We run gait practice for adults after a stroke, and today's braces keep the knee either always locked or always loose.
We want a ready-made right long leg brace (knee-ankle-foot orthosis) whose knee is held or freed electrically, step by step, at the therapist's signal.

1. Volume is 120 sets a year.
2. Held, the knee carries 30 N m with at most 3 degrees of play. Freed, it drags by no more than 1.5 N m. It bends from straight to at least 100 degrees.
3. The ankle carries 20 N m and moves at least 20 degrees each way from square. It softens the foot's fall after heel strike, adjustably, and brings the toes back to square for the swing.
4. With a flat battery, or with the electrical parts taken off, the therapist can still fix the knee straight by hand.
5. The electrical parts come off the worn brace from outside, with one tool, in under a minute. They stand out no more than 60 mm from the outer side of the lower leg's frame at the knee.
6. One set adjusts from 380 to 430 mm between knee and ankle axes. On the inner side nothing reaches higher than 300 mm above the knee axis.
7. The wearer opens and closes it with one hand. The toes stay in view.
8. The complete brace weighs under 3.2 kg.
9. One charge lasts three hours. Our hand switch has a 3.5 mm jack plug; our 5 V chargers have a 5.5 x 2.1 mm plug.
10. It is used indoors, with sweat and damp wiping, and must meet IEC 60601-1.
11. This is a premium clinical aid: function comes before price.
12. The maker is a small orthopaedic workshop for metal and leather. There is no money for steel moulds, and its laser holds 0.1 mm.

**Design reasoning**

## What one step asks for

In stance the knee must resist 30 N m. In swing it must almost disappear. The ankle sees 20 N m: at a sole lever of 124 mm that is 161 N under the ball of the foot. All of this repeats at every step, so the bars are sized for fatigue.

## Hold or let go: the main choices

| Question | Option | Sized at the brief's limits | Result |
|---|---|---|---|
| Knee | Motor with 50:1 reducer | Holds with 0.6 N m at the motor, but 0.03 N m of friction there returns as 1.5 N m | Uses up the whole drag limit |
| Knee | Pawl at 40 mm radius | 750 N on the tooth; at a friction of 0.15, 113 N to draw it out under load | Large actuator, and it holds only in steps |
| Knee | Disc stack that clings under voltage | 1.03 N m a face, no gearing | Chosen |
| Ankle | Spring leaf | Stores ½ x 20 N m x 0.35 rad = 3.5 J and pushes it back | Kicks the foot |
| Ankle | Oil damper | Takes the energy up, adjustable | Chosen |
| Length | Slotted bars, held by friction | 30 N m over 32 mm is 940 N a screw; at 0.2 friction, 4.7 kN, or 535 MPa in an M4 | Slips or breaks |
| Length | Rows of reamed holes | Fitted screws bear in the holes | Chosen |

## The disc stack

Twenty stators of 0.1 mm and nineteen rotors of 0.15 mm alternate, with 38 electro-attractive sheets of 0.3 mm between them. The sheets are bonded to the stators between radii 21.5 and 39 mm. At 10 kPa of shear under 600 V:

38 x 10 kPa x 2π/3 x (39³ − 21.5³) mm³ = 39 N m.

Thirty faces would give 31 N m, too thin a margin on a shear value that is only ordered. The stack is 16.3 mm deep, and slips under overload.

Without voltage, a 2 N wave spring keeps light touch: 38 x 2 N x 31 mm x 0.5 = 1.2 N m of drag.

The laser's 0.1 mm sets the play: 0.25 mm at the stator teeth and 0.2 mm at the rotor flutes. The held knee therefore moves 2 x (0.25/42.9 + 0.2/17.2) rad = 2.0 degrees.

## Getting 30 N m into the leg

The unit touches the brace in three places: an eye on the thigh bar 181 mm above the knee, a ball stud on the hinge axis, and a fork round the shank bar 39 mm below. The fork pushes with 770 N and the eye with 166 N, so the stud takes their sum, about 940 N. The hub's bearings carry a net 166 N, plus a tilting moment, since fork and stud lie in different planes.

The outer shank bar is 18 x 5 mm. It bears 30,000/270 = 111 MPa, or about 115 MPa at its countersunk hole. Loaded from zero each step, that is 55 MPa either side of a mean of 55. With a notch factor of 2, 6061 fails on the alternating part alone (110/97). In 7075-T6 the sum is 110/159 + 55/572 = 0.8. This bar and the outer ankle bar are therefore 7075 with milled edges.

Each knee hinge also has a ring that drops 26 mm over the meeting bar ends and locks the knee straight. The unit hides the outer ring, so a pull rod works it from behind.

## 600 V beside a sweating leg

Both poles float, fed by a bought isolated converter limited to 0.5 mA. A glass-filled PBT liner parts the stators from the housing, and a PBT sleeve parts the rotors from the hub. The sheets' margins stand 2.75 mm past the rotors' rims and the stators' bores, which gives 3 mm of creepage, or 2.6 mm with all play taken up. The live pole reaches all stators through a sponge in a side block; the return is a leaf on the rotor carrier's end. Live metal is bare only inside the gasketed housing.

## Ankle and sole

The stirrup's ring turns on a 32 mm journal with an acetal bush. A round-nosed horn pushes the damper at a lever of 37.5 to 42 mm. At its 500 N limit that gives 18.7 to 21 N m. Its 35 N gas charge lifts the toes with at least 1.3 N m, to 2 degrees above square. Faces on the steel stirrup and the aluminium damper block stop the foot at both ends.

A hardened plate carries the moment into the sole, from heel to ball.

## One set for many legs

Ankle bars slide two holes of 16 mm either way, from 373 to 437 mm. These holes and the uprights' are reamed to 4.5 mm in one jig, which holds their distances to 0.04 mm and also guides the drill for the lap plates' threads. Two screws a side, with shoulders of 4.45 mm, fit them. The thigh cuff sweeps down to 270 mm on the inner side. Hook-and-loop straps draw each cuff's gap over a tongue, and finger slits near the tips serve one hand. The shoe is open at the toe.

## Pieces and processes at 120 sets

| Pieces | Material | Process and what it asks |
|---|---|---|
| Thigh, inner shank and inner ankle bars | 6061-T6 | Laser, bend, drill; constant thickness; length holes reamed |
| Outer shank and ankle bars | 7075-T6 | Laser, drill, edges milled; length holes reamed; only the ankle bar is bent, on a 30 mm radius |
| Side plates, lap plates | Stainless 304 | Laser, then milled recesses or tapped holes |
| Ball stud, stirrup, shank plate | Stainless 420 | Turned or lasered, then hardened |
| Discs | Spring steel 301 | Laser, polish |
| Housing, lid | 6061-T6 | Turned with each bearing seat in one chucking; 98 H7/h7 lip |
| Hub, rotor carrier | 42CrMo4 | Turned, milled, nickel-plated |
| Liner, sleeve, contact block | PBT-GF30 | Milled |
| Covers | PA12 | Printed and painted; no mould |
| Cuffs, straps, upper | Leather, PP, foam, tape | Cut flat, wrapped or lasted, sewn |

## Bought parts and leads

We buy the sheets, damper, converter, bearings, ball plungers, cell, sockets, sponge and fasteners. All wiring stays in the unit on the thigh side, so no lead crosses a joint. Leads to the control board have a loop, so that the cover lifts before they are unplugged.

## Assembly and service

Cuffs are sewn first. Each knee hinge is stacked on its sleeve, closed by a screw, then riveted. The brake is filled from the lid side; the contact block goes in from the side once the stack is shut. The arm is bonded to the hub's hexagon with a retaining compound of medium strength, so that a puller can still draw it off. A bead of neutral-curing silicone closes the covers' seams; it is cut to open the unit, and renewed afterwards. The unit seats on the ball stud, swings 4 degrees to hook behind the shank bar, and is held by an eye screw and a set screw. Both take a 2.5 mm key.

## Against the brief

- **Knee, 30 N m:** 39 N m on paper; to be tested, since the sheets' shear is unmeasured. The outer ankle bar's jog carries the damper's moment too; its fatigue stress has to be worked out, and the bar then tested.
- **Play, 3 degrees:** 2.65 on paper: 2.0 from the discs, 0.5 from the length screws, and 0.1/39 rad = 0.15 from ball stud and pivot, with 0.05 mm each. A loose arm would add up to 1.4 at its hexagon, whose 0.05 mm of play can double within its tolerances, and plain M4 screws in 4.5 mm length holes would slip by 2 x 0.75/64 rad = 1.3, 4.85 in all. The arm is therefore bonded, and the length screws are fitted: with at most 0.07 mm of play in each bar they leave 2 x 0.14/32 rad = 0.5. Disc teeth that the laser cuts 0.1 mm too narrow would give 2 x (0.3/42.9 + 0.25/17.2) rad = 2.5 from the discs and 3.1 in all, which is too much, so the laser's offset is first set on trial discs. Flexing is to be tested.
- **Drag, 1.5 N m:** 1.2 at a friction of 0.5, but 2.4 at 1; to be tested. Above 0.6 it needs a weaker wave spring or slicker sheets.
- **Knee travel:** met, 0 to 110 degrees where 100 are asked.
- **Ankle travel:** met, 25 degrees each way against 20.
- **Ankle, 20 N m:** missed. The damper gives 18.7 N m where its stroke begins, and from 2 to 25 degrees above square nothing holds the foot until it meets the stop, which takes 20 N m as 790 N at 25.4 mm. That way is left free for the shin to roll forward; whether a weak calf can steer it is to be tested, and the buyer must be asked whether 20 N m is needed there too, which would take a second damper. The ankle needs a damper of at least 20 N m / 37.5 mm = 533 N, whose room and mass have to be worked out.
- **Softened fall, toes to square:** adjustable, with a rest 2 degrees above square; to be tested on stiff ankles.
- **Locking by hand:** the two rings need no power, and lock at straight only; whether they and the bar ends bear 30 N m has to be worked out.
- **Removal:** two screws, one key, from outside; the time is to be tested.
- **Stand-out:** 50 mm without the pawl, for which 10 mm are left; to be worked out.
- **Length:** met, 373 to 437 mm for the 380 to 430 asked, in 16 mm steps.
- **Inner height:** met at the inner bar, 270 mm, but missed beside it; the cuff's edge climbs from there toward front and rear, to 312 mm halfway round to the rear. Its dip must be cut wider, and the upper band, upper strap and tongue must follow it; their course has to be worked out.
- **Toes in view:** missed. Only their tips show, since the upper reaches about 190 mm ahead of the ankle. It must end behind the toes, with its toe strap moved back; the strap's course has to be worked out, and the hold on the foot is then to be tested.
- **One-handed straps:** to be tested.
- **Mass:** estimated at 2.6 to 2.9 kg without pawl and stronger damper; to be weighed.
- **Charge:** 5.6 Wh at 1 W is 5.6 h without the pawl's magnet; to be tested.
- **Plugs:** met, with a 3.5 mm jack socket and a 5.5 x 2.1 mm charging socket for 5 V.
- **Therapist's signal:** the hand switch's socket leads to the controller; how fast the stack grips and lets go, charged with only 0.5 mA, has to be worked out.
- **IEC 60601-1 and sweat:** to be tested. Whether 6.3 mm of creepage and 4.8 mm of air between the poles and touched metal satisfy the standard at 600 V must be settled first. Bare seams between the covers would let sweat in, so the silicone bead closes them, and the control board is coated, with its sockets and switches masked.
- **No steel moulds:** met. The silicone keypad and the foam midsole are cast in two-part moulds milled from aluminium; the first castings are to be tested.
- **Price:** not costed.

The main trade-off: if power fails in stance, the knee goes free. The rings help only if they are already dropped, so the therapist must stay within reach. A spring-driven pawl on the hub, held off by a magnet only while cell, control board, converter and the stack's circuit are sound, must then stop the knee from bending. Its teeth, room, hand release, current and mass have to be worked out.

The model that follows has neither the pawl nor the stronger damper, and neither the shorter upper nor the wider dip in the thigh cuff. Pawl and damper must be in before anyone walks in the brace; the shoe's upper and the thigh cuff with its band must follow before release.

design.py (build123d, millimetres) builds the pieces and their assembly, and ends with product, the parts list, where each made piece names the folder of its shop programs. Its other words: bodies: what moves as one, the first standing still; joins: how the copies of a body hold; joints: a tree, each at 0 in the pose drawn; after: joints that move first; holds_by: the pair that keeps a setting, or hand, or load; lifted: off the floor for this move; stops: copies that meet at the end of a range; followers: pushed along until they touch; cables: drawn only; order: each copy with the way it comes from, and how far; show: about six seconds of the product at work; stands: false if it is held, hung or bolted down; yearly: how many are made in a year; spec: the ratings, loads, sizes and flows of such a product; tolerances: datums, sizes and fits that matter, by piece. Part 1 of 4:

FILE: design.py
"""Right knee-ankle-foot orthosis with a detachable electro-attractive knee brake and an oil-damper ankle.

Every link has x forward, y up along the leg and z outward, away from the other leg.
"""

import functools
import math
from bisect import bisect
from itertools import accumulate

from build123d import *


KNEE_HEIGHT, SHANK_LENGTH = 520.1, 405
THIGH_LEAN, UNIT_LEAN, SHANK_LEAN, FOOT_LEAN = 18.5, 32.7, 42.5, 66
KNEE_BENT, KNEE_TRAVEL = SHANK_LEAN - THIGH_LEAN, 110
TOE_DOWN, TOE_UP = 25, 25  # from the sole square to the shank: all of the way down is damped, the way up is free
TOE_DOWN_LEFT, ANKLE_TRAVEL = TOE_DOWN - (FOOT_LEAN - SHANK_LEAN), TOE_DOWN + TOE_UP

# ---- Uprights and knee hinges
BAR_W, THIGH_T, SHANK_T = 18, 6, 5
THIGH_BEND_R, SHANK_BEND_R, OUTER_JOG_R = 30, 20, 30
OUTER_Z, INNER_Z = 62, -70  # middle planes of the two hinges
THIGH_X = 5  # the pivot lies behind the thigh bars
FLARE_Y, OUTER_FLARE, INNER_FLARE = 95, 3.3, -5
OUTER_TOP, INNER_TOP = 380, 256
OUTER_BAND_SCREWS, INNER_BAND_SCREWS = (147.5, 370), (147.5, 244)
HEAD_R, PIVOT_D, PIVOT_PLAY = 14, 8, 0.05
SLANT_FOOT, SLANT_RISE, TONGUE_TOP, HEEL_TOP = 15, 1.5, 36, 21  # bar ends that meet at straight and at full bend
PLATE_T, PLATE_TOP, RIVET_D, RIVET_YS = 3, 82, 4, (58.5, 74)
FLANGE_D, FLANGE_T, TAB_W, TAB_R, RECESS_PLAY = 16, 1.5, 4, 9, 0.2
SLEEVE_L, PIVOT_THREAD, PIVOT_SCREW_L, PIVOT_HEAD_H, PIVOT_RIM_H = 9, 5, 8, 2.6, 1.2
PIVOT_RELIEF_D, PIVOT_RELIEF_L, SLOT_W, SLOT_DEEP = 3.8, 1.6, 1.5, 1.3
STUD_D, STUD_L, STUD_ROOT_R, STUD_THREAD_DEEP, STUD_DRILL_DEEP, PIN_HOLE_D = 8, 6.5, 0.5, 9.3, 10.6, 2
PIVOT_BUSH_D, PIVOT_BUSH_L, PIVOT_BUSH_PRESS = 10, 4.8, 0.04
THRUST_D, THRUST_T = 24, 0.4  # chosen at assembly for 0.1 to 0.2 of end play
LOCK_H, LOCK_WALL, LOCK_PLAY, LOCK_LUG_W, PLUNGER_L, PLUNGER_GAP, PLUNGER_STROKE = 16, 2.5, 0.5, 9, 9, 0.3, 0.8  # the plunger's nose lies behind the ring's wall
PLUNGER_BALL_R, DIMPLE_D, DIMPLE_PILOT_D = 1.25, 1.8, 1  # a countersink of 90 degrees
BALL_SUNK = DIMPLE_D / 2 - PLUNGER_BALL_R * (math.sqrt(2) - 1)
LOCK_HOLE = (BAR_W + LOCK_PLAY, THIGH_T + 2 * PLATE_T + LOCK_PLAY)
LOCK_UP = RIVET_YS[0] - 0.875 * RIVET_D - LOCK_H  # under the lower rivet's head
LOCK_DOWN = math.sqrt(HEAD_R**2 - (LOCK_HOLE[0] / 2 - THIGH_X) ** 2)  # on the plates' round heads
DIMPLES = [(THIGH_X - BAR_W / 2, y + LOCK_H / 2) for y in (LOCK_UP, LOCK_DOWN)]  # the ring clicks in, raised and dropped
# The knee unit hides the outer ring. A pull rod works it, by an eye that stands past the unit's rear rim both raised and dropped
PULL_D, PULL_AT, PULL_DEEP, PULL_PLAY, PULL_L, PULL_EYE_R, PULL_EYE_L, PULL_EYE_ARC = 3, (-12.5, -4), 6, 0.1, 72, 5.5, 4, 70
# The ankle bars slide between uprights and calf band, two holes either way: 373 to 437 from knee to ankle
HOLE_PITCH, FIRST_HOLE, SHANK_END, ANKLE_BAR_TOP = 16, -176, -249, -137
SHANK_HOLES = [FIRST_HOLE - k * HOLE_PITCH for k in range(5)]
ANKLE_BAR_HOLES = [FIRST_HOLE - k * HOLE_PITCH for k in range(-2, 7)]
LAP_SCREWS = SHANK_HOLES[2::2]
LAP_PLATE_W, LAP_PLATE_T = 12, 4
# The length holes are reamed to 4.5 H7 in one jig, which holds their distances to 0.04. The shoulder ends 0.2 short of the lap plate, so that the screw clamps
LAP_FIT_D, LAP_FIT_L, LAP_SCREW_L = 4.45, 9.8, 14
CALF_INNER_Z, INNER_JOG_YS = -63, (-45, -110)
ANKLE_JOG_YS, OUTER_JOG, INNER_JOG = (-286, -324), 14, 20
M2_CLEAR, M3_CLEAR, M4_CLEAR, M3_SINK, M4_SINK = 2.4, 3.4, 4.5, 6.72, 8.96

# ---- Cuffs: a form is (seat's x, lower oval, upper oval), an oval (y, rear x, front x, outer z, inner z)
BAND_T, COVER_T, SHELL_T, PAD_T, BINDING_T, STRAP_T, HOOK_T, LOOP_T, TONGUE_T = 2, 1, 1, 4, 1, 2, 1, 1, 2
SEAT_W, BINDING_W, STRAP_W, HOOK_W, THIGH_BAND_W, CALF_BAND_W = 20, 6, 28, 27, 28, 44
NUT_BARREL_D, NUT_FLANGE_D, NUT_HOLE_D, NUT_SEAT_D = 5.5, 12, 5.8, 5.4  # the barrel's knurl bites into the band


def thigh_z(y, start, flare, inward=0):
    """The middle of a thigh bar at height y, or what lies so far from it toward the leg."""
    return start + (y - FLARE_Y) * math.tan(math.radians(flare)) - math.copysign(inward, start) / math.cos(math.radians(flare))


def thigh_oval(y, rear, front):
    return (y, rear, front, thigh_z(y, OUTER_Z, OUTER_FLARE, THIGH_T / 2 + BAND_T), thigh_z(y, INNER_Z, INNER_FLARE, THIGH_T / 2 + BAND_T))


THIGH_FORM = (THIGH_X, thigh_oval(119, -57, 114), thigh_oval(379, -77, 128))
CALF_BAR_ZS = (OUTER_Z - SHANK_T, CALF_INNER_Z + SHANK_T)  # the ankle bars' middles at the lap
CALF_SIDES = (CALF_BAR_ZS[0] - SHANK_T / 2 - BAND_T, CALF_BAR_ZS[1] + SHANK_T / 2 + BAND_T)
CALF_FORM = (0, (-200, -59, 68, *CALF_SIDES), (-130, -59, 68, *CALF_SIDES))
# An edge is (height, rise with x, rise with z, drop at the inner side, distance beside that line)
# The thigh cuff is cut down to 270 at the inner bar: 45 or more under the crotch at a shank of 405, and 20 or more at 373
THIGH_LOW, THIGH_HIGH, CALF_LOW, CALF_HIGH = (117, -0.04, 0.03, 0, 0), (374, -0.1, 0.32, 78, 0), (-201, 0, 0, 0, 0), (-130, 0, 0, 0, 0)
UPPER_BAND, LOWER_BAND, CALF_BAND = (341, -0.1, 0.29, 73, 0), (147.5, 0, 0, 0, 0), (-166, 0, 0, 0, 0)
UPPER_STRAP, MIDDLE_STRAP, LOWER_STRAP, CALF_STRAP = (358, -0.3, 0.14, 92, 0), (260, -0.19, 0.03, 50, 0), (156, -0.05, 0, 0, 0), (-174, 0.1, 0, 0, 0)
SCOOP_R = 80  # the thigh's mean radius, which sets the slope of a dropped edge
# Degrees from the front, by the outside. A tongue lies under each cuff's gap, which the straps draw shut or let out
CUFF_ROUND, TONGUE_ROUND, BAND_ROUND, STRAP_ROOT = (-21, 302), (-80, 25), (90, 270), -80
THIGH_TONGUE_OUT, CALF_TONGUE_OUT, PAD_OUT = 10, 14, 2
CUFF_FINGER_CUTS, INSTEP_FINGER_CUTS, TOE_FINGER_CUTS = (17, 31), (20, 35), (14, 29)  # from a strap's tip


def lifted(edge, by):
    return (*edge[:-1], edge[-1] + by)


def about(edge, width):
    return lifted(edge, -width / 2), lifted(edge, width / 2)


# Each strap and the loop tape that lines it run the same way
UPPER_RUN = (THIGH_FORM, (STRAP_ROOT, 55), about(UPPER_STRAP, STRAP_W + 2))
MIDDLE_RUN = (THIGH_FORM, (STRAP_ROOT, 57), about(MIDDLE_STRAP, STRAP_W))
LOWER_RUN = (THIGH_FORM, (STRAP_ROOT, 57), about(LOWER_STRAP, STRAP_W))
CALF_RUN = (CALF_FORM, (STRAP_ROOT, 84), about(CALF_STRAP, STRAP_W))
# form, from and to in degrees, lower and upper edge, height of its inner face over the form, thickness
LAYS = {
    "upper_thigh_band": (THIGH_FORM, BAND_ROUND, about(UPPER_BAND, THIGH_BAND_W), 0, BAND_T),
    "lower_thigh_band": (THIGH_FORM, BAND_ROUND, about(LOWER_BAND, THIGH_BAND_W), 0, BAND_T),
    "calf_band": (CALF_FORM, BAND_ROUND, about(CALF_BAND, CALF_BAND_W), 0, BAND_T),
    "thigh_cuff_cover": (THIGH_FORM, CUFF_ROUND, (THIGH_LOW, THIGH_HIGH), -COVER_T, COVER_T),
    "thigh_cuff_shell": (THIGH_FORM, CUFF_ROUND, (lifted(THIGH_LOW, 3), lifted(THIGH_HIGH, -3)), -COVER_T - SHELL_T, SHELL_T),
    "thigh_pad": (THIGH_FORM, CUFF_ROUND, (lifted(THIGH_LOW, -PAD_OUT), THIGH_HIGH), -COVER_T - SHELL_T - PAD_T, PAD_T),
    "thigh_top_binding": (THIGH_FORM, CUFF_ROUND, (lifted(THIGH_HIGH, -BINDING_W), THIGH_HIGH), 0, BINDING_T),
    "thigh_bottom_binding": (THIGH_FORM, CUFF_ROUND, (THIGH_LOW, lifted(THIGH_LOW, BINDING_W)), 0, BINDING_T),
    "upper_hook_tape": (THIGH_FORM, (-15, 82), about(UPPER_STRAP, HOOK_W), 0, HOOK_T),
    "middle_hook_tape": (THIGH_FORM, (-15, 81), about(MIDDLE_STRAP, HOOK_W), 0, HOOK_T),
    "lower_hook_tape": (THIGH_FORM, (-15, 80), about(LOWER_STRAP, HOOK_W), 0, HOOK_T),
    "thigh_tongue": (THIGH_FORM, TONGUE_ROUND, (lifted(THIGH_LOW, -THIGH_TONGUE_OUT), THIGH_HIGH), -COVER_T - SHELL_T - PAD_T - TONGUE_T, TONGUE_T),
    "upper_loop_tape": (*UPPER_RUN, 0, LOOP_T),
    "middle_loop_tape": (*MIDDLE_RUN, 0, LOOP_T),
    "lower_loop_tape": (*LOWER_RUN, 0, LOOP_T),
    "upper_thigh_strap": (*UPPER_RUN, LOOP_T, STRAP_T),
    "middle_thigh_strap": (*MIDDLE_RUN, LOOP_T, STRAP_T),
    "lower_thigh_strap": (*LOWER_RUN, LOOP_T, STRAP_T),
    "calf_cuff_cover": (CALF_FORM, CUFF_ROUND, (CALF_LOW, CALF_HIGH), -COVER_T, COVER_T),
    "calf_cuff_shell": (CALF_FORM, CUFF_ROUND, (lifted(CALF_LOW, 3), lifted(CALF_HIGH, -3)), -COVER_T - SHELL_T, SHELL_T),
    "calf_pad": (CALF_FORM, CUFF_ROUND, (CALF_LOW, lifted(CALF_HIGH, PAD_OUT)), -COVER_T - SHELL_T - PAD_T, PAD_T),
    "calf_binding": (CALF_FORM, CUFF_ROUND, (lifted(CALF_HIGH, -BINDING_W), CALF_HIGH), 0, BINDING_T),
    "calf_hook_tape": (CALF_FORM, (-15, 70), about(CALF_STRAP, HOOK_W - 2), 0, HOOK_T),
    "calf_tongue": (CALF_FORM, TONGUE_ROUND, (CALF_LOW, lifted(CALF_HIGH, CALF_TONGUE_OUT)), -COVER_T - SHELL_T - PAD_T - TONGUE_T, TONGUE_T),
    "calf_loop_tape": (*CALF_RUN, 0, LOOP_T),
    "calf_strap": (*CALF_RUN, LOOP_T, STRAP_T),
}

# ---- Ankle
ANKLE_BAR_Z = OUTER_Z - SHANK_T + OUTER_JOG
ANKLE_SCREWS, ANKLE_BAR_END = (27, 47, 67), 20
STEM_T, STEM_TOP, STEM_LUG_R = 3, 76, 5.5
JOURNAL_FLANGE_D, JOURNAL_FLANGE_T, JOURNAL_D, JOURNAL_BORE, JOURNAL_L, JOURNAL_BEVEL = 39, 5.6, 32, 28, 15, 1.2
JOURNAL_TOP = ANKLE_BAR_Z - SHANK_T / 2
BUSH_D, BUSH_PRESS, BUSH_FLANGE_D, BUSH_FLANGE_T, END_PLAY = 35, 0.09, 41, 1, 0.1
STIRRUP_T, STIRRUP_BEND_R, STIRRUP_RING_R, STIRRUP_EYE_R = 3, 4.5, 23, 12
STIRRUP_Z = JOURNAL_TOP - JOURNAL_FLANGE_T - END_PLAY - BUSH_FLANGE_T - STIRRUP_T / 2
SHIM_D, SHIM_T, CIRCLIP_T, CIRCLIP_GROOVE_D, CIRCLIP_GROOVE_W = 42, 1, 1.5, 30.3, 1.6  # DIN 471 32; the shim is chosen to set the end play
SHIM_Z = STIRRUP_Z - STIRRUP_T / 2 - END_PLAY - SHIM_T
INNER_ANKLE_Z = CALF_INNER_Z + SHANK_T + INNER_JOG
INNER_STIRRUP_Z = INNER_ANKLE_Z + SHANK_T / 2 + THRUST_T + END_PLAY + STIRRUP_T / 2
STIRRUP_XS, STIRRUP_KNEE_Y, STIRRUP_FOOT_Z = (1, 30), -44, 53
# The damper's block has x along the damper and y away from the ankle
DAMPER_SLANT, DAMPER_OFFSET, BLOCK_T = 45, 40.3, 10.4
CHEEK_H, CHEEK_PLAY = 2, 0.05  # two cheeks key the block to the journal's stem and take the stops' moment off the screws
BLOCK_NEAR, BLOCK_FAR, BLOCK_LOW, BLOCK_HIGH = 8, 66, 25, 51
BLOCK_OUTLINE = [(57, BLOCK_LOW), (BLOCK_FAR, 30), (BLOCK_FAR, 47), (58, BLOCK_HIGH), (26, BLOCK_HIGH), (BLOCK_NEAR, 46.5)]
STOP_ANGLE, STOP_RS, STOP_ROOT_R = 60, (23.6, 27.7), 1.6  # toe-up stop, two radial faces: 790 N and 77 MPa at 20 N m
BLOCK_WINDOWS, BLOCK_HOLE, PAD_RIVET, ANKLE_PAD_T = ((17, 6), (26, 3)), (59, 31), (49, 31), 2
# The damper's cylinder slides in the block as a tappet, and its rod is screwed into the bore's floor
DAMPER_D, DAMPER_PLAY, DAMPER_L, DAMPER_STROKE, DAMPER_SPARE, DAMPER_FLOOR_X = 8, 0.08, 46, 20, 1, 58
ROD_D, ROD_THREAD_L, ROD_END_X, BREATHER_D, BREATHER_X = 3, 14, 71, 1.5, 56
HORN_REACH, HORN_FLAT, NOSE_Y, NOSE_R, NOSE_ARC = 44, (18, 31), 42, 8, (-45, 15)  # the round nose always pushes along the damper

# ---- Shoe: rows of the last are (x, half width, bottom, top, widest line)
SHOE_Z, UPPER_T, TREAD_T, INSOLE_T, INSOCK_T, SHANK_PLATE_T = 10, 1.5, 3, 2.5, 2, 3
HEEL_Y, HEEL_ROUND, LAST_FULLNESS = -78, 34, (2.6, 5)
LAST = [(-50, 37, HEEL_Y, 78, -48), (0, 38, HEEL_Y, 72, -48), (62, 41, HEEL_Y, 42, -50), (102, 45, -84, 21, -57), (140, 47, -88, 2, -62), (168, 45, -83, -6, -59), (202, 40, -65, -13, -47)]
QUARTER_TILT, QUARTER_TOP, QUARTER_TOE = 10, 23, 184  # top line and open toe are straight cuts
TOE_BINDING_W, TOE_BINDING_FOOT = 5, -97
HEEL_SEAM_X, THROAT_ANGLE = -47, 5.5  # the quarters meet at the heel and part toward the toe, over the tongue
TONGUE_TILT, TONGUE_XS, TONGUE_W, TONGUE_FLOOR = -26, (26, 150), 60, 34
SOLE_PLAN = [(-44, 0), (-37, 21), (-18, 35), (12, 39), (60, 42), (110, 47), (145, 48), (180, 44), (202, 28), (209, 0)]
TREAD_Y, ROCKER_X, ROCKER_R = -97, 133, 130
# The hardened shank plate runs from the heel to the ball of the foot, by rows of (x, half width).
# At 20 N m its tip bears 160 N, and its section at the front screws 300 MPa against a yield of 1200
SHANK_PLATE_PLAN, SHANK_PLATE_CORNER_R = [(-28, 14), (0, 23), (36, 23), (67, 12), (125, 12)], 9
SHANK_PLATE_KNEE, SHANK_PLATE_FALL, SHANK_PLATE_BEND_R = 67, 9.5, 4.5
SOLE_SCREWS = [(x, z) for x in (8, 23) for z in (-14, 14)]
SOLE_RIVET_XS, SOLE_RIVET_D, SOLE_RIVET_WALL, SOLE_RIVET_HEADS, SOLE_RIVET_HOLE = (-14, 48, 110), 5, 0.5, (7.5, 7), 5.2  # through insole and plate
STIRRUP_FLOOR = HEEL_Y - SHANK_PLATE_T - STIRRUP_T / 2
# foot of the arch (x, y), its lean, the instep's fall across it, how much it widens toward the toe
INSTEP_ARCH, TOE_ARCH = ((59, -28), 22, 5, 0.03), ((156, -55), 0, 15, -0.03)

# ---- Knee unit: z = 0 is the outer face of the shank bar
UNIT_Z = OUTER_Z + SHANK_T / 2
BACK_Z, BACK_FLOOR, BACK_WALL, BACK_EDGE_R, PARTING_Z, COVER_WALL = 8, 1.5, 1.7, 3.5, 20, 2
# round end's radius, lean of the flanks, waist, half width at the top, top, radius at the waist
BODY_PLAN, SPINE_PLAN = (53, 12, 74, 35, 189, 200), (19.5, -9.5, 57, 31.5, 184, 250)
# (z, inset at the sides, inset at the top)
BODY_LEVELS = [(PARTING_Z, 0, 0), (28, 0.6, 0.6), (35, 2.4, 2.4), (39.5, 4.8, 4.8), (42, 7.2, 7.2)]
BODY_ROOM = [(PARTING_Z - 1, 2, 2), (27.8, 2.6, 2.6), (34.3, 4.3, 4.3), (38.3, 6.4, 6.4), (40.2, 8.3, 8.3)]
SPINE_LEVELS = [(36, 0, 0), (40, 0, 0.4), (43.5, 0.3, 2), (46.5, 1.7, 6), (48.7, 4.2, 12), (50, 7.5, 19)]
SPINE_ROOM = [(34, 1.9, 2.4), (39.5, 1.9, 2.6), (43, 2.1, 4), (45.6, 3.3, 7.6), (47.3, 5.3, 13), (48.3, 8, 19.5)]
PANEL_Z, CEILING_Z = SPINE_LEVELS[-1][0], SPINE_ROOM[-1][0]
DRUM_R, DRUM_WALL, DRUM_EDGE_R, DRUM_FOOT_Z, DRUM_PLAY = 51, 1.7, 4, 19, 0.3
WING_TIP_Y, VENT_Y, VENT_Z, VENT_RS = 24, 28, 33, (48, 53.5)
VENT_X, VENT_WALL, SKIRT_GAP_W, RIB_Y = 28, 1.5, 44, 30  # the two slots are blind, and a rib shuts the bay off from the arm's opening
COVER_DIMPLE = (170, 1.6, 1.7)  # y, diameter, depth under the panel
GREEN_RING_D, FACE_T = 64, 2
TOP_KEY, LAMP_KEY, ROUND_KEY, BOTTOM_KEY = (131.5, 20, 23), (97, 11, 16), (80, 12), (49.5, 16, 25)  # y, width, length
KEY_SUNK, KEY_PLAY, WEB_T, WEB_W, WEB_YS, PLUNGER_D = 0.5, 0.3, 1, 24, (34.5, 146), 4  # the panel takes a knock, not the keys
SWITCH_YS, SWITCH_H, KEYPAD_POSTS = (52, ROUND_KEY[0], TOP_KEY[0]), 1.5, [(x, y) for x in (-9, 9) for y in (56, 96, 139)]
LIGHT_PIPE_HEAD, LIGHT_PIPE_D, LIGHT_PIPE_FLANGE = (6, 1.2), 5.4, (8, 1)  # it buttons into the keypad
CHASSIS_Z, CHASSIS_T, CHASSIS_R, CHASSIS_W, CHASSIS_TOP, EAR_R = 11.5, 3, 50.7, 60, 166, 8
CHASSIS_WINDOWS = [(0, 60, 30, 12), (0, 98, 36, 9), (0, 130, 16, 32)]
COVER_SCREWS, COVER_BOSS_D = [(x, y) for x in (-25.5, 25.5) for y in (66, 156)], 7.6
LID_Z = CHASSIS_Z + CHASSIS_T
LID_D, LID_T, PILOT_D, PILOT_H = 101, 2.5, 34, 3.2
LIP_H, LIP_PLAY = 1.5, 0.02  # the lid's lip centres it on the housing, H7 on h7; each is turned in one chucking with its bearing seat
GASKET_T, GASKET_SET, GASKET_D, GASKET_BORE = 0.5, 0.4, 96, 76  # the housing's land meets the lid and limits the squeeze to 20%
SPRING_D, SPRING_BORE, SPRING_T, SPRING_H = 64, 54, 0.2, 2.3
SHIELD_D, SHIELD_BORE, SHIELD_T = SPRING_BORE - 0.4, 21, 1
INSULATOR_T, FILM_T = 1.5, 0.25  # the stack strays by 0.8 at most; a pressure plate of 1, 1.5 or 2 is chosen to set the spring's height
# The sheets are bought bare. Conductive adhesive is screen-printed on each stator, from radius 21.5 to 39, and one nest centres sheets and ears
# Held: 38 faces x 10 kPa x 2 pi / 3 x (39^3 - 21.5^3) = 39 N m, 1.3 times the rating
# Let go: 38 faces x 2 N x 31 drag 1.2 N m at a friction of 0.5, and 2.4 at 1
STATORS, STATOR_T, ROTOR_T, SHEET_T = 20, 0.1, 0.15, 0.3
# The sheets' bare margins stand 2.75 past the rotors' rims and the stators' bores: 3 of creepage at 600 V, and 2.6 with all play taken up
DISC_D, STATOR_BORE, SHEET_D, SHEET_BORE, EAR_W = 79, 42, 84.5, 36.5, 18
# The laser cuts to 0.1, and the liner holds its size in the damp. A stator's 20 round teeth bear 15 MPa at 30 N m
GROOVE_D, GROOVE_R, GROOVE_PITCH, GROOVES_A_LOBE, TOOTH_PLAY = 3, 42.9, 6, 4, 0.25
FEED_ANGLE, FEED_D, FEED_R = 90, 6, 40.5  # in place of its sixth ear a stator has a round contact tongue
DISC_PITCH = STATOR_T + ROTOR_T + 2 * SHEET_T
LID_TOP = LID_Z + LID_T
STACK_Z = LID_TOP + SPRING_H + INSULATOR_T
STACK_TOP = STACK_Z + (STATORS - 1) * DISC_PITCH + STATOR_T
LINER_FLOOR, LINER_FLOOR_T = STACK_TOP + FILM_T, 2.1
RIM_Z, FLOOR_Z = LID_TOP + GASKET_SET, LINER_FLOOR + LINER_FLOOR_T
HOUSING_D, HOUSING_BORE, FLOOR_T, HOUSING_CHAMFER, BOSS_D = 98, 88, 2, 1.8, 32
LOBES, POCKET_W, POCKET_ARC, BOLT_R, BOLT_DEEP, BOLT_OFFSET = 6, 6.4, 34, 46.5, 9, 4  # one screw stands 4 degrees off, so that the housing goes on one way only
HOUSING_TOP = FLOOR_Z + FLOOR_T
FACE_Z = HOUSING_TOP + FACE_T
BEARING_BORE, BEARING_D, BEARING_W, INNER_SHOULDER_D, OUTER_SHOULDER_D, SHOULDER_T = 15, 24, 5, 17.8, 21.5, 0.7  # 6802
LID_BEARING_BORE, LID_BEARING_D, LID_INNER_SHOULDER_D, LID_OUTER_SHOULDER_D = 17, 26, 19.8, 23.5  # 6803
SEAT_PRESS = 0.01  # K7 and k5
SEAT_D, SEAT_SHAFT_D = BEARING_D - SEAT_PRESS, BEARING_BORE + SEAT_PRESS
LID_SEAT_D, LID_SHAFT_D = LID_BEARING_D - SEAT_PRESS, LID_BEARING_BORE + SEAT_PRESS
BEARING_ZS = (LID_TOP - BEARING_W, FLOOR_Z - 1)
BOSS_TOP = BEARING_ZS[1] + BEARING_W + SHOULDER_T
LINER_BORE, LINER_HOLE_D, LINER_Z, LINER_PLAY, LEAD_IN, PRINT_PLAY = SHEET_D + 2 * TOOTH_PLAY, 19, RIM_Z + 0.15, 0.05, 0.4, 0.3
LINER_RELIEF, BEARING_RECESS = (92, 1.6), (BEARING_D + 0.4, 1.2)  # diameter, depth
# Both poles float. Each is kept from the metal that the wearer touches by 6.3 of creepage and 4.8 of air, a cemented joint, or 0.5 and more of solid insulation
CORE_AF, CORE_D, BOND_PLAY = 16, 18.4, 0.05  # the hub's hexagon in its sleeve: 43 MPa at 30 N m without the bond
OCTAGON_AF, OCTAGON_R, SLEEVE_FLANGE, SLEEVE_RECESS = 28, 3.5, (30, 1.3), (22, 2)
# Flutes and teeth together leave the held knee 2 degrees of play; the rotors lie against the flutes' flanks, as their drag leaves them
CARRIER_D, FLUTES, FLUTE_D, FLUTE_R, SPLINE_PLAY, TRACK_T = 35, 8, 4, 17.2, 0.2, 0.5
ROTOR_LAG = math.degrees(SPLINE_PLAY / FLUTE_R)
CARRIER_Z, TRACK_Z, SLEEVE_TOP = STACK_Z - 1, LINER_FLOOR + 0.2, LINER_FLOOR - 0.5
SLEEVE_Z = CARRIER_Z - SLEEVE_FLANGE[1]
# The tongues sink 0.7 into the sponge, 0.45 to 0.95 with their play
SPONGE_SIZE, SPONGE_R, SPONGE_T, SPONGE_SUNK, SPONGE_ROOM, STRIP_T = (4, 17.5), 1, 3, 0.7, 0.6, 0.5
FEED_SIZE, FEED_CORNER_R, FEED_L, FEED_POCKET, FEED_PLAY, SOLDER_WELL, FEED_SLOT_DEEP = (12, 19.5), 2.2, 8, 1.75, 0.1, (3, 2), 2.4
FEED_SEAT = FEED_R + FEED_D / 2 - TOOTH_PLAY - SPONGE_SUNK + SPONGE_T + STRIP_T - FEED_POCKET
FEED_Z = LINER_FLOOR + 0.1 - SPONGE_SIZE[1] / 2
LEAD_ANGLE, LEAD_D, LEAD_BORE, LEAD_HOLE_D, LEAD_BUSH_L, LEAD_FLANGE = 105, 1, 1.3, 2.8, 1.7, (5, 1.5)
TRACK_RS, CHANNEL_W, CHANNEL_DEEP, CHANNEL_END = (13.5, 20), 6.4, 1.1, 42
LEAD_Z = LINER_FLOOR + CHANNEL_DEEP / 2
LEAF_T, LEAF_W, LEAF_BEND_R, LEAF_RS, LEAF_TOE, LEAF_FREE = 0.2, 3, 1, (38, 29.5, 16.2, 15), 0.3, 4  # bent 4 degrees further than it sits: 0.26 N and 170 MPa
LEAF_FOOT_Z, LEAF_CREST_Z = LINER_FLOOR + CHANNEL_DEEP - LEAF_T / 2, TRACK_Z + LEAF_T / 2
PLUG_AT, PLUG_SIZE, PLUG_DEEP, PLUG_PITCH, PLUG_GRIP = (-9, -2), (6, 14, 10), 5, 8, 0.04  # on the converter's top
HEX_AF, HEX_PLAY, HUB_THREAD, HUB_THREAD_DEEP, HUB_DRILL_DEEP = 15, 0.05, 12, 15, 19
MAGNET_D, MAGNET_H, HOLDER_D, HOLDER_H, GLUE_PLAY = 6, 3, 12, 6, 0.1
ARM_Z, ARM_T, ARM_BOSS_R, ARM_LUG_YS, ARM_LUG_W = 6.5, 4.5, 14, (-47, -31), 40
JAW_HOOK, JAW_HOOK_T, JAW_PLAY, JAW_GAP, JAW_SWING, ARM_SCREW = 2, 2.5, 0.2, 3.6, 4, (5, 10)  # the arm swings 4 degrees to hook behind the bar
HUB_END = ARM_Z + 0.2
ARM_TIP_D, ARM_TIP_OUT, ARM_TIP_IN = 2.4, 1.2, 1.1  # the set screw's brass tip leaves the bar unmarked
SOCKET_HEAD_D, SOCKET_HEAD_H, SOCKET_L, SOCKET_BORE, SOCKET_RELIEF, SOCKET_PIN_R = 22, 2.5, 13, STUD_D + 0.05, (10.4, 2), 8.5
CLAMP_Y, CLAMP_W, CLAMP_L, CLAMP_BACK, CLAMP_PLAY, EYE_Y = 183, 30, 17, 1.7, 0.4, 181
BOARD_Z, BOARD_T, BOARD_W, BOARD_YS, BOARD_TAIL_W, BOARD_TAIL_Y, BOARD_HOLE_D = 42, 1, 40, (58, 152), 26, 46, 2.7
BOARD_SCREWS = [(x, y) for x in (-15.5, 15.5) for y in (64, 104, 146)]
SOCKETS = {"converter": (16, 84), "cell": (16, 125), "charge": (-16, 84), "switch": (-16, 125), "encoder": (0, 91)}
RING_BOARD_T, RING_BOARD_D, RING_BOARD_TAIL, RING_BOARD_HOLE_D, RING_BOARD_THREAD = 0.8, 32, (28, 26), 2.2, 2.8
RING_BOARD_SCREWS, RING_LAMPS = [(x, 10.5) for x in (-9.3, 9.3)], [(x, 21) for x in (-10.5, 10.5)]
DRUM_SCREWS, DRUM_THREAD = [(x, 41.5) for x in (-19.5, 19.5)], 5
KEY_GAP, BUZZER_Y, SOUND_SLOT, MEMBRANE_SIZE = 0.25, 61, (22, 1.6), (26, 15, 0.2)
TAPE_T, CELL_SIZE, CELL_Y, CONVERTER_SIZE, CONVERTER_Y = 1.6, (34, 51.5, 8), 131, (32, 22, 12), 79
JACK_AT, JACK_PANEL, CHARGE_AT, CHARGE_PANEL = (-10, 186, 31), 1.5, (-35.3, 97, 28), 3.5

UP = (Align.CENTER, Align.CENTER, Align.MIN)
DOWN = (Align.CENTER, Align.CENTER, Align.MAX)


def turned(point, degrees):
    c, s = math.cos(math.radians(degrees)), math.sin(math.radians(degrees))
    return (point[0] * c - point[1] * s, point[0] * s + point[1] * c)


def near(shapes, *points):
    return [min(shapes, key=lambda v: math.dist((v.X, v.Y), p)) for p in points]


def plate_top(x):
    return min(SHANK_PLATE_KNEE - x, 0) * math.tan(math.radians(SHANK_PLATE_FALL))


EYE = turned((THIGH_X, EYE_Y), UNIT_LEAN - THIGH_LEAN)
BOLTS = [turned((BOLT_R, 0), k * 360 / LOBES + BOLT_OFFSET * (k == 0)) for k in range(LOBES)]
EAR_ANGLES = [FEED_ANGLE + k * 360 / LOBES for k in range(1, LOBES)]
GROOVES = [turned((GROOVE_R, 0), a + (n - (GROOVES_A_LOBE - 1) / 2) * GROOVE_PITCH) for a in EAR_ANGLES for n in range(GROOVES_A_LOBE)]
FEED_AT = turned((FEED_R, 0), FEED_ANGLE)
BLOCK_SCREWS = [turned((0, y), -DAMPER_SLANT) for y in ANKLE_SCREWS[1:]]

# Middle lines (y, z) of the bent strips
PATHS = {
    "outer_thigh_upright": [(0, OUTER_Z), (FLARE_Y, OUTER_Z), (OUTER_TOP + 2, thigh_z(OUTER_TOP + 2, OUTER_Z, OUTER_FLARE))],
    "inner_thigh_upright": [(0, INNER_Z), (FLARE_Y, INNER_Z), (INNER_TOP + 2, thigh_z(INNER_TOP + 2, INNER_Z, INNER_FLARE))],
    "inner_shank_upright": [(TONGUE_TOP + 2, INNER_Z), (INNER_JOG_YS[0], INNER_Z), (INNER_JOG_YS[1], CALF_INNER_Z), (SHANK_END - 2, CALF_INNER_Z)],
    "outer_ankle_bar": [(ANKLE_BAR_TOP + 2, CALF_BAR_ZS[0]), (ANKLE_JOG_YS[0], CALF_BAR_ZS[0]), (ANKLE_JOG_YS[1], ANKLE_BAR_Z), (-SHANK_LENGTH, ANKLE_BAR_Z)],
    "inner_ankle_bar": [(ANKLE_BAR_TOP + 2, CALF_BAR_ZS[1]), (ANKLE_JOG_YS[0], CALF_BAR_ZS[1]), (ANKLE_JOG_YS[1], INNER_ANKLE_Z), (-SHANK_LENGTH - 20, INNER_ANKLE_Z)],
    "stirrup": [(HORN_REACH, STIRRUP_Z), (STIRRUP_KNEE_Y, STIRRUP_Z), (STIRRUP_FLOOR, STIRRUP_FOOT_Z), (STIRRUP_FLOOR, INNER_STIRRUP_Z), (20, INNER_STIRRUP_Z)],
    "shank_plate": [(x, plate_top(x) - SHANK_PLATE_T / 2) for x in (SHANK_PLATE_PLAN[0][0] - 2, SHANK_PLATE_KNEE, SHANK_PLATE_PLAN[-1][0] + 2)],
    "return_contact": list(zip(LEAF_RS, (LEAF_FOOT_Z, LEAF_FOOT_Z, LEAF_CREST_Z, LEAF_CREST_Z + LEAF_TOE))),
}


# ======== Uprights and knee hinges


def bent_side(path, thick, radius):
    """A bent strip, seen along x."""
    with BuildSketch(Plane.YZ) as side:
        with BuildLine():
            FilletPolyline(*path, radius=radius + thick / 2)
        trace(line_width=thick)
    return side.sketch


def on_thigh_bar(y, start, flare):
    """A place in the middle of a thigh bar, with y along it."""
    return Location((THIGH_X, y, thigh_z(y, start, flare)), (flare, 0, 0))


def slant(x):
    return (x, SLANT_FOOT + SLANT_RISE * (x - THIGH_X + BAR_W / 2))


def thigh_upright(name, start, flare, top, screws):
    rear, front = THIGH_X - BAR_W / 2, THIGH_X + BAR_W / 2
    with BuildPart() as bar:
        extrude(bent_side(PATHS[name], THIGH_T, THIGH_BEND_R), amount=BAR_W, both=True)
        with BuildSketch():
            Polygon((rear, slant(rear + 1)[1]), slant(rear + 1), slant(front), (front, top + 5), (rear, top + 5), align=None)
        extrude(amount=100, both=True, mode=Mode.INTERSECT)
        with BuildSketch(Plane(on_thigh_bar(top, start, flare))):
            Rectangle(2 * BAR_W, 16)
            RectangleRounded(BAR_W, 40, 5, align=(Align.CENTER, Align.MAX), mode=Mode.SUBTRACT)
        extrude(amount=THIGH_T, both=True, mode=Mode.SUBTRACT)
        with Locations(*[(THIGH_X, y, start) for y in RIVET_YS]):
            Cylinder(RIVET_D / 2 + 0.05, 2 * THIGH_T, mode=Mode.SUBTRACT)
        with Locations(*[on_thigh_bar(y, start, flare) for y in screws]):
            Cylinder(M4_CLEAR / 2, 2 * THIGH_T, mode=Mode.SUBTRACT)
        with Locations(*[Location((x, y, start), (0, -90, 0)) for x, y in DIMPLES]):
            CounterSinkHole(DIMPLE_PILOT_D / 2, DIMPLE_D / 2, DIMPLE_D / 2, 90)
    return bar.part


def make_outer_thigh_upright():
    return thigh_upright("outer_thigh_upright", OUTER_Z, OUTER_FLARE, OUTER_TOP, OUTER_BAND_SCREWS)


def make_inner_thigh_upright():
    return thigh_upright("inner_thigh_upright", INNER_Z, INNER_FLARE, INNER_TOP, INNER_BAND_SCREWS)


def shank_face():
    """The tongue stops the knee at straight and takes the lock ring; the heel stops it at full bend."""
    rear, front = THIGH_X - BAR_W / 2, THIGH_X + BAR_W / 2
    peak = rear + (TONGUE_TOP - SLANT_FOOT) / SLANT_RISE
    with BuildSketch() as face:
        Circle(HEAD_R)
        Polygon((rear, 0), (front, 0), (front, TONGUE_TOP - 2), slant(peak), slant(rear), align=None)
        Polygon((0, 0), turned((rear, 8), KNEE_TRAVEL), turned((rear, HEEL_TOP), KNEE_TRAVEL), (-BAR_W / 2, -27), (0, -27), align=None)
        Rectangle(BAR_W, -SHANK_END, align=(Align.CENTER, Align.MAX))
        fillet(face.vertices().group_by(Axis.Y)[0], 5)
        fillet(near(face.vertices(), (BAR_W / 2, -11), (-BAR_W / 2, -27)), 10)
        Circle(PIVOT_BUSH_D / 2, mode=Mode.SUBTRACT)
        with Locations(*[(0, y) for y in SHANK_HOLES]):
            Circle(M4_CLEAR / 2, mode=Mode.SUBTRACT)
    return face.sketch


def make_outer_shank_upright():
    with BuildPart() as bar:
        extrude(shank_face(), amount=SHANK_T)
        with Locations((0, FIRST_HOLE, SHANK_T)):
            CounterSinkHole(M4_CLEAR / 2, M4_SINK / 2, counter_sink_angle=90)
    return bar.part


def make_inner_shank_upright():
    with BuildPart() as bar:
        extrude(bent_side(PATHS["inner_shank_upright"], SHANK_T, SHANK_BEND_R), amount=30, both=True)
        extrude(shank_face(), amount=100, both=True, mode=Mode.INTERSECT)
        with Locations(Location((0, FIRST_HOLE, CALF_INNER_Z - SHANK_T / 2), (180, 0, 0))):
            CounterSinkHole(M4_CLEAR / 2, M4_SINK / 2, counter_sink_angle=90)
    return bar.part


def ankle_bar_face(end):
    with BuildSketch() as face:
        with Locations((0, (ANKLE_BAR_TOP + end) / 2)):
            RectangleRounded(BAR_W, ANKLE_BAR_TOP - end, 5)
        with Locations(*[(0, y) for y in ANKLE_BAR_HOLES]):
            Circle(M4_CLEAR / 2, mode=Mode.SUBTRACT)  # for the wearer's length
    return face.sketch


def make_outer_ankle_bar():
    """Carries the brake's and the damper's moments through its jog at each step. Like the upright above it, it is of 7075 with milled edges."""
    with BuildPart() as bar:
        extrude(bent_side(PATHS["outer_ankle_bar"], SHANK_T, OUTER_JOG_R), amount=BAR_W, both=True)
        extrude(ankle_bar_face(ANKLE_BAR_END - SHANK_LENGTH), amount=100, both=True, mode=Mode.INTERSECT)
        with Locations(*[(0, y - SHANK_LENGTH, ANKLE_BAR_Z) for y in ANKLE_SCREWS]):
            Cylinder(M4_CLEAR / 2, 2 * SHANK_T, mode=Mode.SUBTRACT)
    return bar.part


def make_inner_ankle_bar():
    with BuildPart() as bar:
        extrude(bent_side(PATHS["inner_ankle_bar"], SHANK_T, SHANK_BEND_R), amount=BAR_W, both=True)
        with BuildSketch():
            add(ankle_bar_face(-SHANK_LENGTH))
            with Locations((0, -SHANK_LENGTH)):
                Circle(STIRRUP_EYE_R)
                Circle(PIVOT_BUSH_D / 2, mode=Mode.SUBTRACT)
        extrude(amount=100, both=True, mode=Mode.INTERSECT)
    return bar.part


def make_lap_plate():  # the lap screws draw it up and clamp the ankle bar
    span = LAP_SCREWS[0] - LAP_SCREWS[1]
    with BuildPart() as plate:
        with BuildSketch():
            SlotCenterToCenter(span, LAP_PLATE_W, rotation=90)
            with GridLocations(1, span, 1, 2):
                Circle(2, mode=Mode.SUBTRACT)  # M4
        extrude(amount=LAP_PLATE_T)
    return plate.part


def flange_face(grow=0):
    """The pivot sleeve's flange with its tab, and the recess that takes it."""
    with BuildSketch() as face:
        Circle(FLANGE_D / 2 + grow)
        with Locations((0, TAB_R / 2)):
            SlotCenterToCenter(TAB_R, TAB_W + 2 * grow, rotation=90)
        fillet([v for v in face.vertices() if 0 < v.Y < TAB_R - 0.1], 1 - grow)
    return face.sketch


def side_plate(hand):
    """Lies on z = 0; its recess looks toward hand."""
    with BuildPart() as plate:
        with BuildSketch():
            Circle(HEAD_R)
            with Locations((THIGH_X, (PLATE_TOP - BAR_W / 2) / 2)):
                Rectangle(BAR_W, PLATE_TOP - BAR_W / 2)
            with Locations((THIGH_X, PLATE_TOP - BAR_W / 2)):
                Circle(BAR_W / 2)
            Circle(PIVOT_D / 2, mode=Mode.SUBTRACT)
            with Locations(*[(THIGH_X, y) for y in RIVET_YS]):
                Circle(RIVET_D / 2 + 0.05, mode=Mode.SUBTRACT)
        extrude(amount=hand * PLATE_T)
        with BuildSketch(Plane.XY.offset(hand * PLATE_T)):
            add(flange_face(RECESS_PLAY))
        extrude(amount=-hand * FLANGE_T, mode=Mode.SUBTRACT)
    return plate.part


def make_right_side_plate():
    return side_plate(1)


def make_left_side_plate():
    return side_plate(-1)


def make_pivot_sleeve():
    with BuildPart() as sleeve:
        Cylinder((PIVOT_D - PIVOT_PLAY) / 2, SLEEVE_L, align=UP)
        chamfer(sleeve.edges().group_by(Axis.Z)[-1], 0.3)
        extrude(flange_face(), amount=-FLANGE_T)
        Cylinder(PIVOT_THREAD / 2, 3 * SLEEVE_L, mode=Mode.SUBTRACT)
    return sleeve.part


def turned_solid(profile):
    """A solid round z from (r, z) corners; (r, z, radius) is reached by an arc."""
    with BuildPart() as solid:
        with BuildSketch(Plane.XZ):
            with BuildLine():
                for a, b in zip(profile, profile[1:] + profile[:1]):
                    RadiusArc(a[:2], b[:2], b[2]) if len(b) > 2 else Line(a[:2], b)
            make_face()
        revolve(axis=Axis.Z)
    return solid.part


def threaded_shank(d, length, relief_d, relief_l, lead):
    """From the tip up to the head's underside at z = 0."""
    return [(d / 2 - lead, -length), (d / 2, lead - length), (d / 2, -relief_l), (relief_d / 2, -relief_l), (relief_d / 2, 0)]


PIVOT_SHANK = [(0, -PIVOT_SCREW_L), *threaded_shank(PIVOT_THREAD, PIVOT_SCREW_L, PIVOT_RELIEF_D, PIVOT_RELIEF_L, 0.6), (FLANGE_D / 2, 0)]
PIVOT_DOME_R = ((FLANGE_D / 2) ** 2 + (PIVOT_HEAD_H - PIVOT_RIM_H) ** 2) / (2 * (PIVOT_HEAD_H - PIVOT_RIM_H))
STUD_NOSE = [(0, -FLANGE_T - STUD_L - STUD_D / 2), (STUD_D / 2, -FLANGE_T - STUD_L, -STUD_D / 2), (STUD_D / 2, -FLANGE_T - STUD_ROOT_R), (STUD_D / 2 + STUD_ROOT_R, -FLANGE_T, STUD_ROOT_R)]
# The bore closes to size as the bush goes in
PIVOT_BUSH_PROFILE = [((PIVOT_D + PIVOT_BUSH_PRESS) / 2, 0), (PIVOT_BUSH_D / 2 - 0.3, 0), ((PIVOT_BUSH_D + PIVOT_BUSH_PRESS) / 2, 0.3), ((PIVOT_BUSH_D + PIVOT_BUSH_PRESS) / 2, PIVOT_BUSH_L), ((PIVOT_D + PIVOT_BUSH_PRESS) / 2, PIVOT_BUSH_L)]


def make_pivot_bush():
    return turned_solid(PIVOT_BUSH_PROFILE)


def make_pivot_screw():
    with BuildPart() as screw:
        add(turned_solid([*PIVOT_SHANK, (FLANGE_D / 2, PIVOT_RIM_H), (0, PIVOT_HEAD_H, -PIVOT_DOME_R)]))
        with Locations((0, 0, PIVOT_HEAD_H - SLOT_DEEP)):
            Box(2 * FLANGE_D, SLOT_W, PIVOT_HEAD_H, align=UP, mode=Mode.SUBTRACT)
    return screw.part


def make_ball_stud():  # the outer pivot sleeve, in one with the pin that centres the knee unit: 940 N and 175 MPa at 30 N m
    with BuildPart() as stud:
        Cylinder((PIVOT_D - PIVOT_PLAY) / 2, SLEEVE_L, align=UP)
        chamfer(stud.edges().group_by(Axis.Z)[-1], 0.3)
        extrude(flange_face(), amount=-FLANGE_T)
        add(turned_solid([*STUD_NOSE, (0, -FLANGE_T)]))
        with Locations((0, 0, SLEEVE_L)):
            Cylinder(PIVOT_THREAD / 2, STUD_THREAD_DEEP, align=DOWN, mode=Mode.SUBTRACT)  # M5
            Cylinder(PIVOT_THREAD / 2 - 0.4, STUD_DRILL_DEEP, align=DOWN, mode=Mode.SUBTRACT)
    return stud.part


def lock_face():
    wide, deep = (size + 2 * LOCK_WALL for size in LOCK_HOLE)
    lug = BAR_W / 2 + PLUNGER_GAP + PLUNGER_L
    with BuildSketch() as face:
        Rectangle(wide, deep)
        Polygon((-wide / 2, deep / 2), (-lug, LOCK_LUG_W / 2), (-lug, -LOCK_LUG_W / 2), (-wide / 2, -deep / 2), align=None)
        fillet(face.vertices(), LOCK_WALL)
        Rectangle(*LOCK_HOLE, mode=Mode.SUBTRACT)
    return face.sketch


def make_lock_ring():  # slides along z
    with BuildPart() as ring:
        extrude(lock_face(), amount=LOCK_H)
        with Locations(Location((0, 0, LOCK_H / 2), (0, -90, 0))):
            Cylinder(2, 2 * BAR_W, align=UP, mode=Mode.SUBTRACT)  # M4, for the ball plunger
        with Locations((*PULL_AT, LOCK_H)):
            Hole((PULL_D + PULL_PLAY) / 2, PULL_DEEP)
    return ring.part


def make_lock_pull():
    with BuildPart() as rod:
        with BuildLine(Plane.XZ) as middle:
            Line((0, 0), (0, PULL_L))
            JernArc((0, PULL_L), (0, 1), PULL_EYE_R, 180)
            Line((-2 * PULL_EYE_R, PULL_L), (-2 * PULL_EYE_R, PULL_L - PULL_EYE_L))
            JernArc((-2 * PULL_EYE_R, PULL_L - PULL_EYE_L), (0, -1), PULL_EYE_R, PULL_EYE_ARC)
        with BuildSketch():
            Circle(PULL_D / 2)
        sweep(path=middle.line)
    return rod.part


# ======== Cuffs, bands and straps: flat blanks, wrapped round a form


def on_oval(oval, seat, angle, shift):
    """The point of an oval that faces angle; its sides have a flat seat for the uprights."""
    y, rear, front, outer, inner = oval
    c, s = math.cos(math.radians(angle)), math.sin(math.radians(angle))
    a, b = (front - seat if c > 0 else seat - rear) - SEAT_W / 2, (outer - inner) / 2
    size = math.hypot(a * c, b * s)
    return Vector(seat + shift * SEAT_W / 2 + a * a * c / size, y, (outer + inner) / 2 + b * b * s / size)


def on_edge(low, high, edge, inward):
    """inward runs from 0 at the cuff's front and rear to 1 at its inner side."""
    height, with_x, with_z, drop, beside = edge
    slope = 2 * drop * inward * math.sqrt(1 - inward**2) / SCOOP_R
    height += beside * math.hypot(1, slope) - drop * inward**2
    over = [p.Y - height - with_x * p.X - with_z * p.Z for p in (low, high)]
    return low + (high - low) * (over[0] / (over[0] - over[1]))

def lay(name):
    """Stations (one edge, the other edge, normal) along a wrapped piece, with its layer and thickness."""
    (seat, lower, upper), (start, end), edges, layer, thick = LAYS[name]
    angles = [start, *(a for a in range(-90, 360, 3) if start + 1 < a < end - 1), end]
    stations = []
    for angle in angles:
        shifts = {90: (1, 0.5, 0, -0.5, -1), 270: (-1, -0.5, 0, 0.5, 1)}.get(angle, (-1 if 90 < angle < 270 else 1,))
        for shift in shifts:
            low, high = on_oval(lower, seat, angle, shift), on_oval(upper, seat, angle, shift)
            along = Vector(-math.sin(math.radians(angle)), 0, math.cos(math.radians(angle)))
            inward = min(max((lower[3] + lower[4] - 2 * low.Z) / (lower[3] - lower[4]), 0), 1)
            stations.append((*(on_edge(low, high, edge, inward) for edge in edges), (high - low).cross(along).normalized()))
    return stations, layer, thick


def wrap(stations, layer, thick):
    """A sheet through the stations, with edges square to it."""
    run = [0, *accumulate((b[0] + b[1] - a[0] - a[1]).length / 2 + abs((b[1] - b[0]).length - (a[1] - a[0]).length) / 2 for a, b in zip(stations, stations[1:]))]
    corners = ((0, layer), (1, layer), (1, layer + thick), (0, layer + thick))
    level = [(a[2] - b[2]).length < 1e-6 for a, b in zip(stations, stations[1:])]
    breaks = [0, *(k for k in range(1, len(level)) if level[k] != level[k - 1]), len(level)]  # flats are faces of their own
    sides = []
    for i, j in zip(breaks, breaks[1:]):
        rails = [Edge.make_spline([s[k] + s[2] * d for s in stations[i:j + 1]], parameters=run[i:j + 1]) for k, d in corners]
        for k, (a, b) in enumerate(zip(rails, rails[1:] + rails[:1])):
            flat = level[i] and k % 2 == 0
            sides.append(Face(Wire([a, Edge.make_line(a @ 1, b @ 1), b, Edge.make_line(b @ 0, a @ 0)])) if flat else Face.make_surface_from_curves(a, b))
    ends = [Face(Wire.make_polygon([s[k] + s[2] * d for k, d in corners])) for s in (stations[0], stations[-1])]
    return Solid(Shell(sides + ends))


def from_tip(stations):
    middles = [(s[0] + s[1]) / 2 for s in stations[::-1]]
    return [0, *accumulate((b - a).length for a, b in zip(middles, middles[1:]))][::-1]


def station_at(stations, distance):
    """The station so far from the tip, on a parabola through its three neighbours."""
    three = sorted(zip(from_tip(stations), stations), key=lambda pair: abs(pair[0] - distance))[:3]
    shares = [math.prod((distance - other) / (own - other) for other, _ in three if other != own) for own, _ in three]
    return [sum((s[k] * share for (_, s), share in zip(three, shares)), Vector()) for k in range(3)]


def tipped(stations, layer, thick):
    """The same lay with a round tip."""
    out = [s for s, distance in zip(stations, from_tip(stations)) if distance > STRAP_W / 2 + 1]
    for angle in range(0, 76, 15):
        low, high, normal = station_at(stations, STRAP_W / 2 * (1 - math.sin(math.radians(angle))))
        half = (high - low) * math.cos(math.radians(angle)) / 2
        out.append(((low + high) / 2 - half, (low + high) / 2 + half, normal.normalized()))
    return out, layer, thick


def strap(stations, layer, thick, finger_cuts=()):
    """A strap or its loop tape, with a round tip; slits give the fingers a hold."""
    with BuildPart() as piece:
        add(wrap(*tipped(stations, layer, thick)))
        for distance in finger_cuts:
            low, high, normal = station_at(stations, distance)
            ahead = station_at(stations, distance - 1)[0] - low
            with BuildSketch(Plane((low + high) / 2, ahead - normal * ahead.dot(normal), normal)):
                SlotArc(Edge.make_three_point_arc((-3, -8), (0, 0), (-3, 8)), 2.3)
            extrude(amount=10, both=True, mode=Mode.SUBTRACT)
    return piece.part


THIGH_SEATS = [[on_thigh_bar(y, *side) for y, side in zip(ys, ((OUTER_Z, OUTER_FLARE), (INNER_Z, INNER_FLARE)))] for ys in zip(OUTER_BAND_SCREWS, INNER_BAND_SCREWS)]
CALF_SEATS = [Location((0, FIRST_HOLE, z)) for z in CALF_BAR_ZS]


def wrapped(name, seats=(), hole=NUT_HOLE_D):
    with BuildPart() as piece:
        add(wrap(*lay(name)))
        for seat in seats:
            with Locations(seat):
                Cylinder(hole / 2, 24, mode=Mode.SUBTRACT)
    return piece.part


def make_upper_thigh_band():
    return wrapped("upper_thigh_band", THIGH_SEATS[1], NUT_SEAT_D)


def make_lower_thigh_band():
    return wrapped("lower_thigh_band", THIGH_SEATS[0], NUT_SEAT_D)


def make_calf_band():
    return wrapped("calf_band", CALF_SEATS, NUT_SEAT_D)


def make_thigh_cuff_cover():
    return wrapped("thigh_cuff_cover", THIGH_SEATS[0] + THIGH_SEATS[1])


def make_thigh_cuff_shell():
    return wrapped("thigh_cuff_shell", THIGH_SEATS[0] + THIGH_SEATS[1])


def make_thigh_pad():
    return wrapped("thigh_pad")


def make_thigh_top_binding():
    return wrapped("thigh_top_binding")


def make_thigh_bottom_binding():
    return wrapped("thigh_bottom_binding")


def make_upper_hook_tape():
    return wrapped("upper_hook_tape")


def make_middle_hook_tape():
    return wrapped("middle_hook_tape")


def make_lower_hook_tape():
    return wrapped("lower_hook_tape")


def make_thigh_tongue():
    return wrapped("thigh_tongue")


def make_upper_loop_tape():
    return strap(*lay("upper_loop_tape"))


def make_middle_loop_tape():
    return strap(*lay("middle_loop_tape"))


def make_lower_loop_tape():
    return strap(*lay("lower_loop_tape"))


def make_upper_thigh_strap():
    return strap(*lay("upper_thigh_strap"), CUFF_FINGER_CUTS)


def make_middle_thigh_strap():
    return strap(*lay("middle_thigh_strap"), CUFF_FINGER_CUTS)


def make_lower_thigh_strap():
    return strap(*lay("lower_thigh_strap"), CUFF_FINGER_CUTS)


def make_calf_cuff_cover():
    return wrapped("calf_cuff_cover", CALF_SEATS)


def make_calf_cuff_shell():
    return wrapped("calf_cuff_shell", CALF_SEATS)


def make_calf_pad():
    return wrapped("calf_pad")


def make_calf_binding():
    return wrapped("calf_binding")


def make_calf_hook_tape():
    return wrapped("calf_hook_tape")


def make_calf_tongue():
    return wrapped("calf_tongue")


def make_calf_loop_tape():
    return strap(*lay("calf_loop_tape"))


def make_calf_strap():
    return strap(*lay("calf_strap"), CUFF_FINGER_CUTS)


# ======== Ankle

TOE_DOWN_TURN = DAMPER_SLANT + TOE_DOWN  # the block, seen from the foot at its stop


def make_stirrup():
    """The horn's nose pushes the damper, and its flat meets the block at toe-down; the shoulder meets the block's heel at toe-up."""
    nose = [(BLOCK_NEAR - NOSE_R + x, NOSE_Y + y) for x, y in (turned((NOSE_R, 0), a) for a in NOSE_ARC)]
    horn = [turned(p, TOE_DOWN_TURN) for p in (*((BLOCK_NEAR, y) for y in HORN_FLAT), *nose, (1, HORN_REACH - 1))]
    shoulder = [turned((r, 0), TOE_DOWN_TURN - ANKLE_TRAVEL + STOP_ANGLE) for r in (STOP_RS[1], 20)]
    rear, front = STIRRUP_XS
    foot = [(rear, STIRRUP_FLOOR + 10), (rear, STIRRUP_FLOOR - 5), (front, STIRRUP_FLOOR - 5), (front, STIRRUP_FLOOR + 10)]
    with BuildPart() as outline:
        with BuildSketch(Plane.XY.offset(SHOE_Z)) as outer:
            with BuildLine():
                Polyline(*horn[3:], (-4, -41), *foot, (21, -46), (19, -27), (24.5, 3), (18, 20), *shoulder, *horn[:3])
                RadiusArc(horn[2], horn[3], -NOSE_R)
            make_face()
            fillet(near(outer.vertices(), (21, -46), (19, -27), (-4, -41), foot[0], foot[3]), 20)
            fillet(near(outer.vertices(), (24.5, 3), (18, 20)), 12)
            fillet(near(outer.vertices(), horn[4]), 3)
            fillet(near(outer.vertices(), horn[2]), 2)
            Circle(STIRRUP_RING_R)
            fillet(near(outer.vertices(), *shoulder, horn[0], horn[3]), 0.5)
            Circle(BUSH_D / 2, mode=Mode.SUBTRACT)
        extrude(amount=100)
        with BuildSketch(Plane.XY.offset(SHOE_Z)):
            Polygon(*foot, (STIRRUP_EYE_R - 1, 0), (1 - STIRRUP_EYE_R, 0), align=None)
            Circle(STIRRUP_EYE_R)
            Circle(PIVOT_D / 2, mode=Mode.SUBTRACT)
        extrude(amount=-100)
    with BuildPart() as stirrup:
        extrude(bent_side(PATHS["stirrup"], STIRRUP_T, STIRRUP_BEND_R), amount=60, both=True)
        add(outline.part, mode=Mode.INTERSECT)
        with Locations(*[Location((x, STIRRUP_FLOOR, SHOE_Z + z), (90, 0, 0)) for x, z in SOLE_SCREWS]):
            Cylinder(1.5, 2 * STIRRUP_T, mode=Mode.SUBTRACT)  # M3
    return stirrup.part


def journal_face(reach, width):
    with BuildSketch() as face:
        Circle(JOURNAL_FLANGE_D / 2)
        with Locations((0, reach / 2)):
            RectangleRounded(width, reach, 5.4)
        fillet([v for v in face.vertices() if 10 < v.Y < JOURNAL_FLANGE_D / 2], 3.2)
    return face.sketch
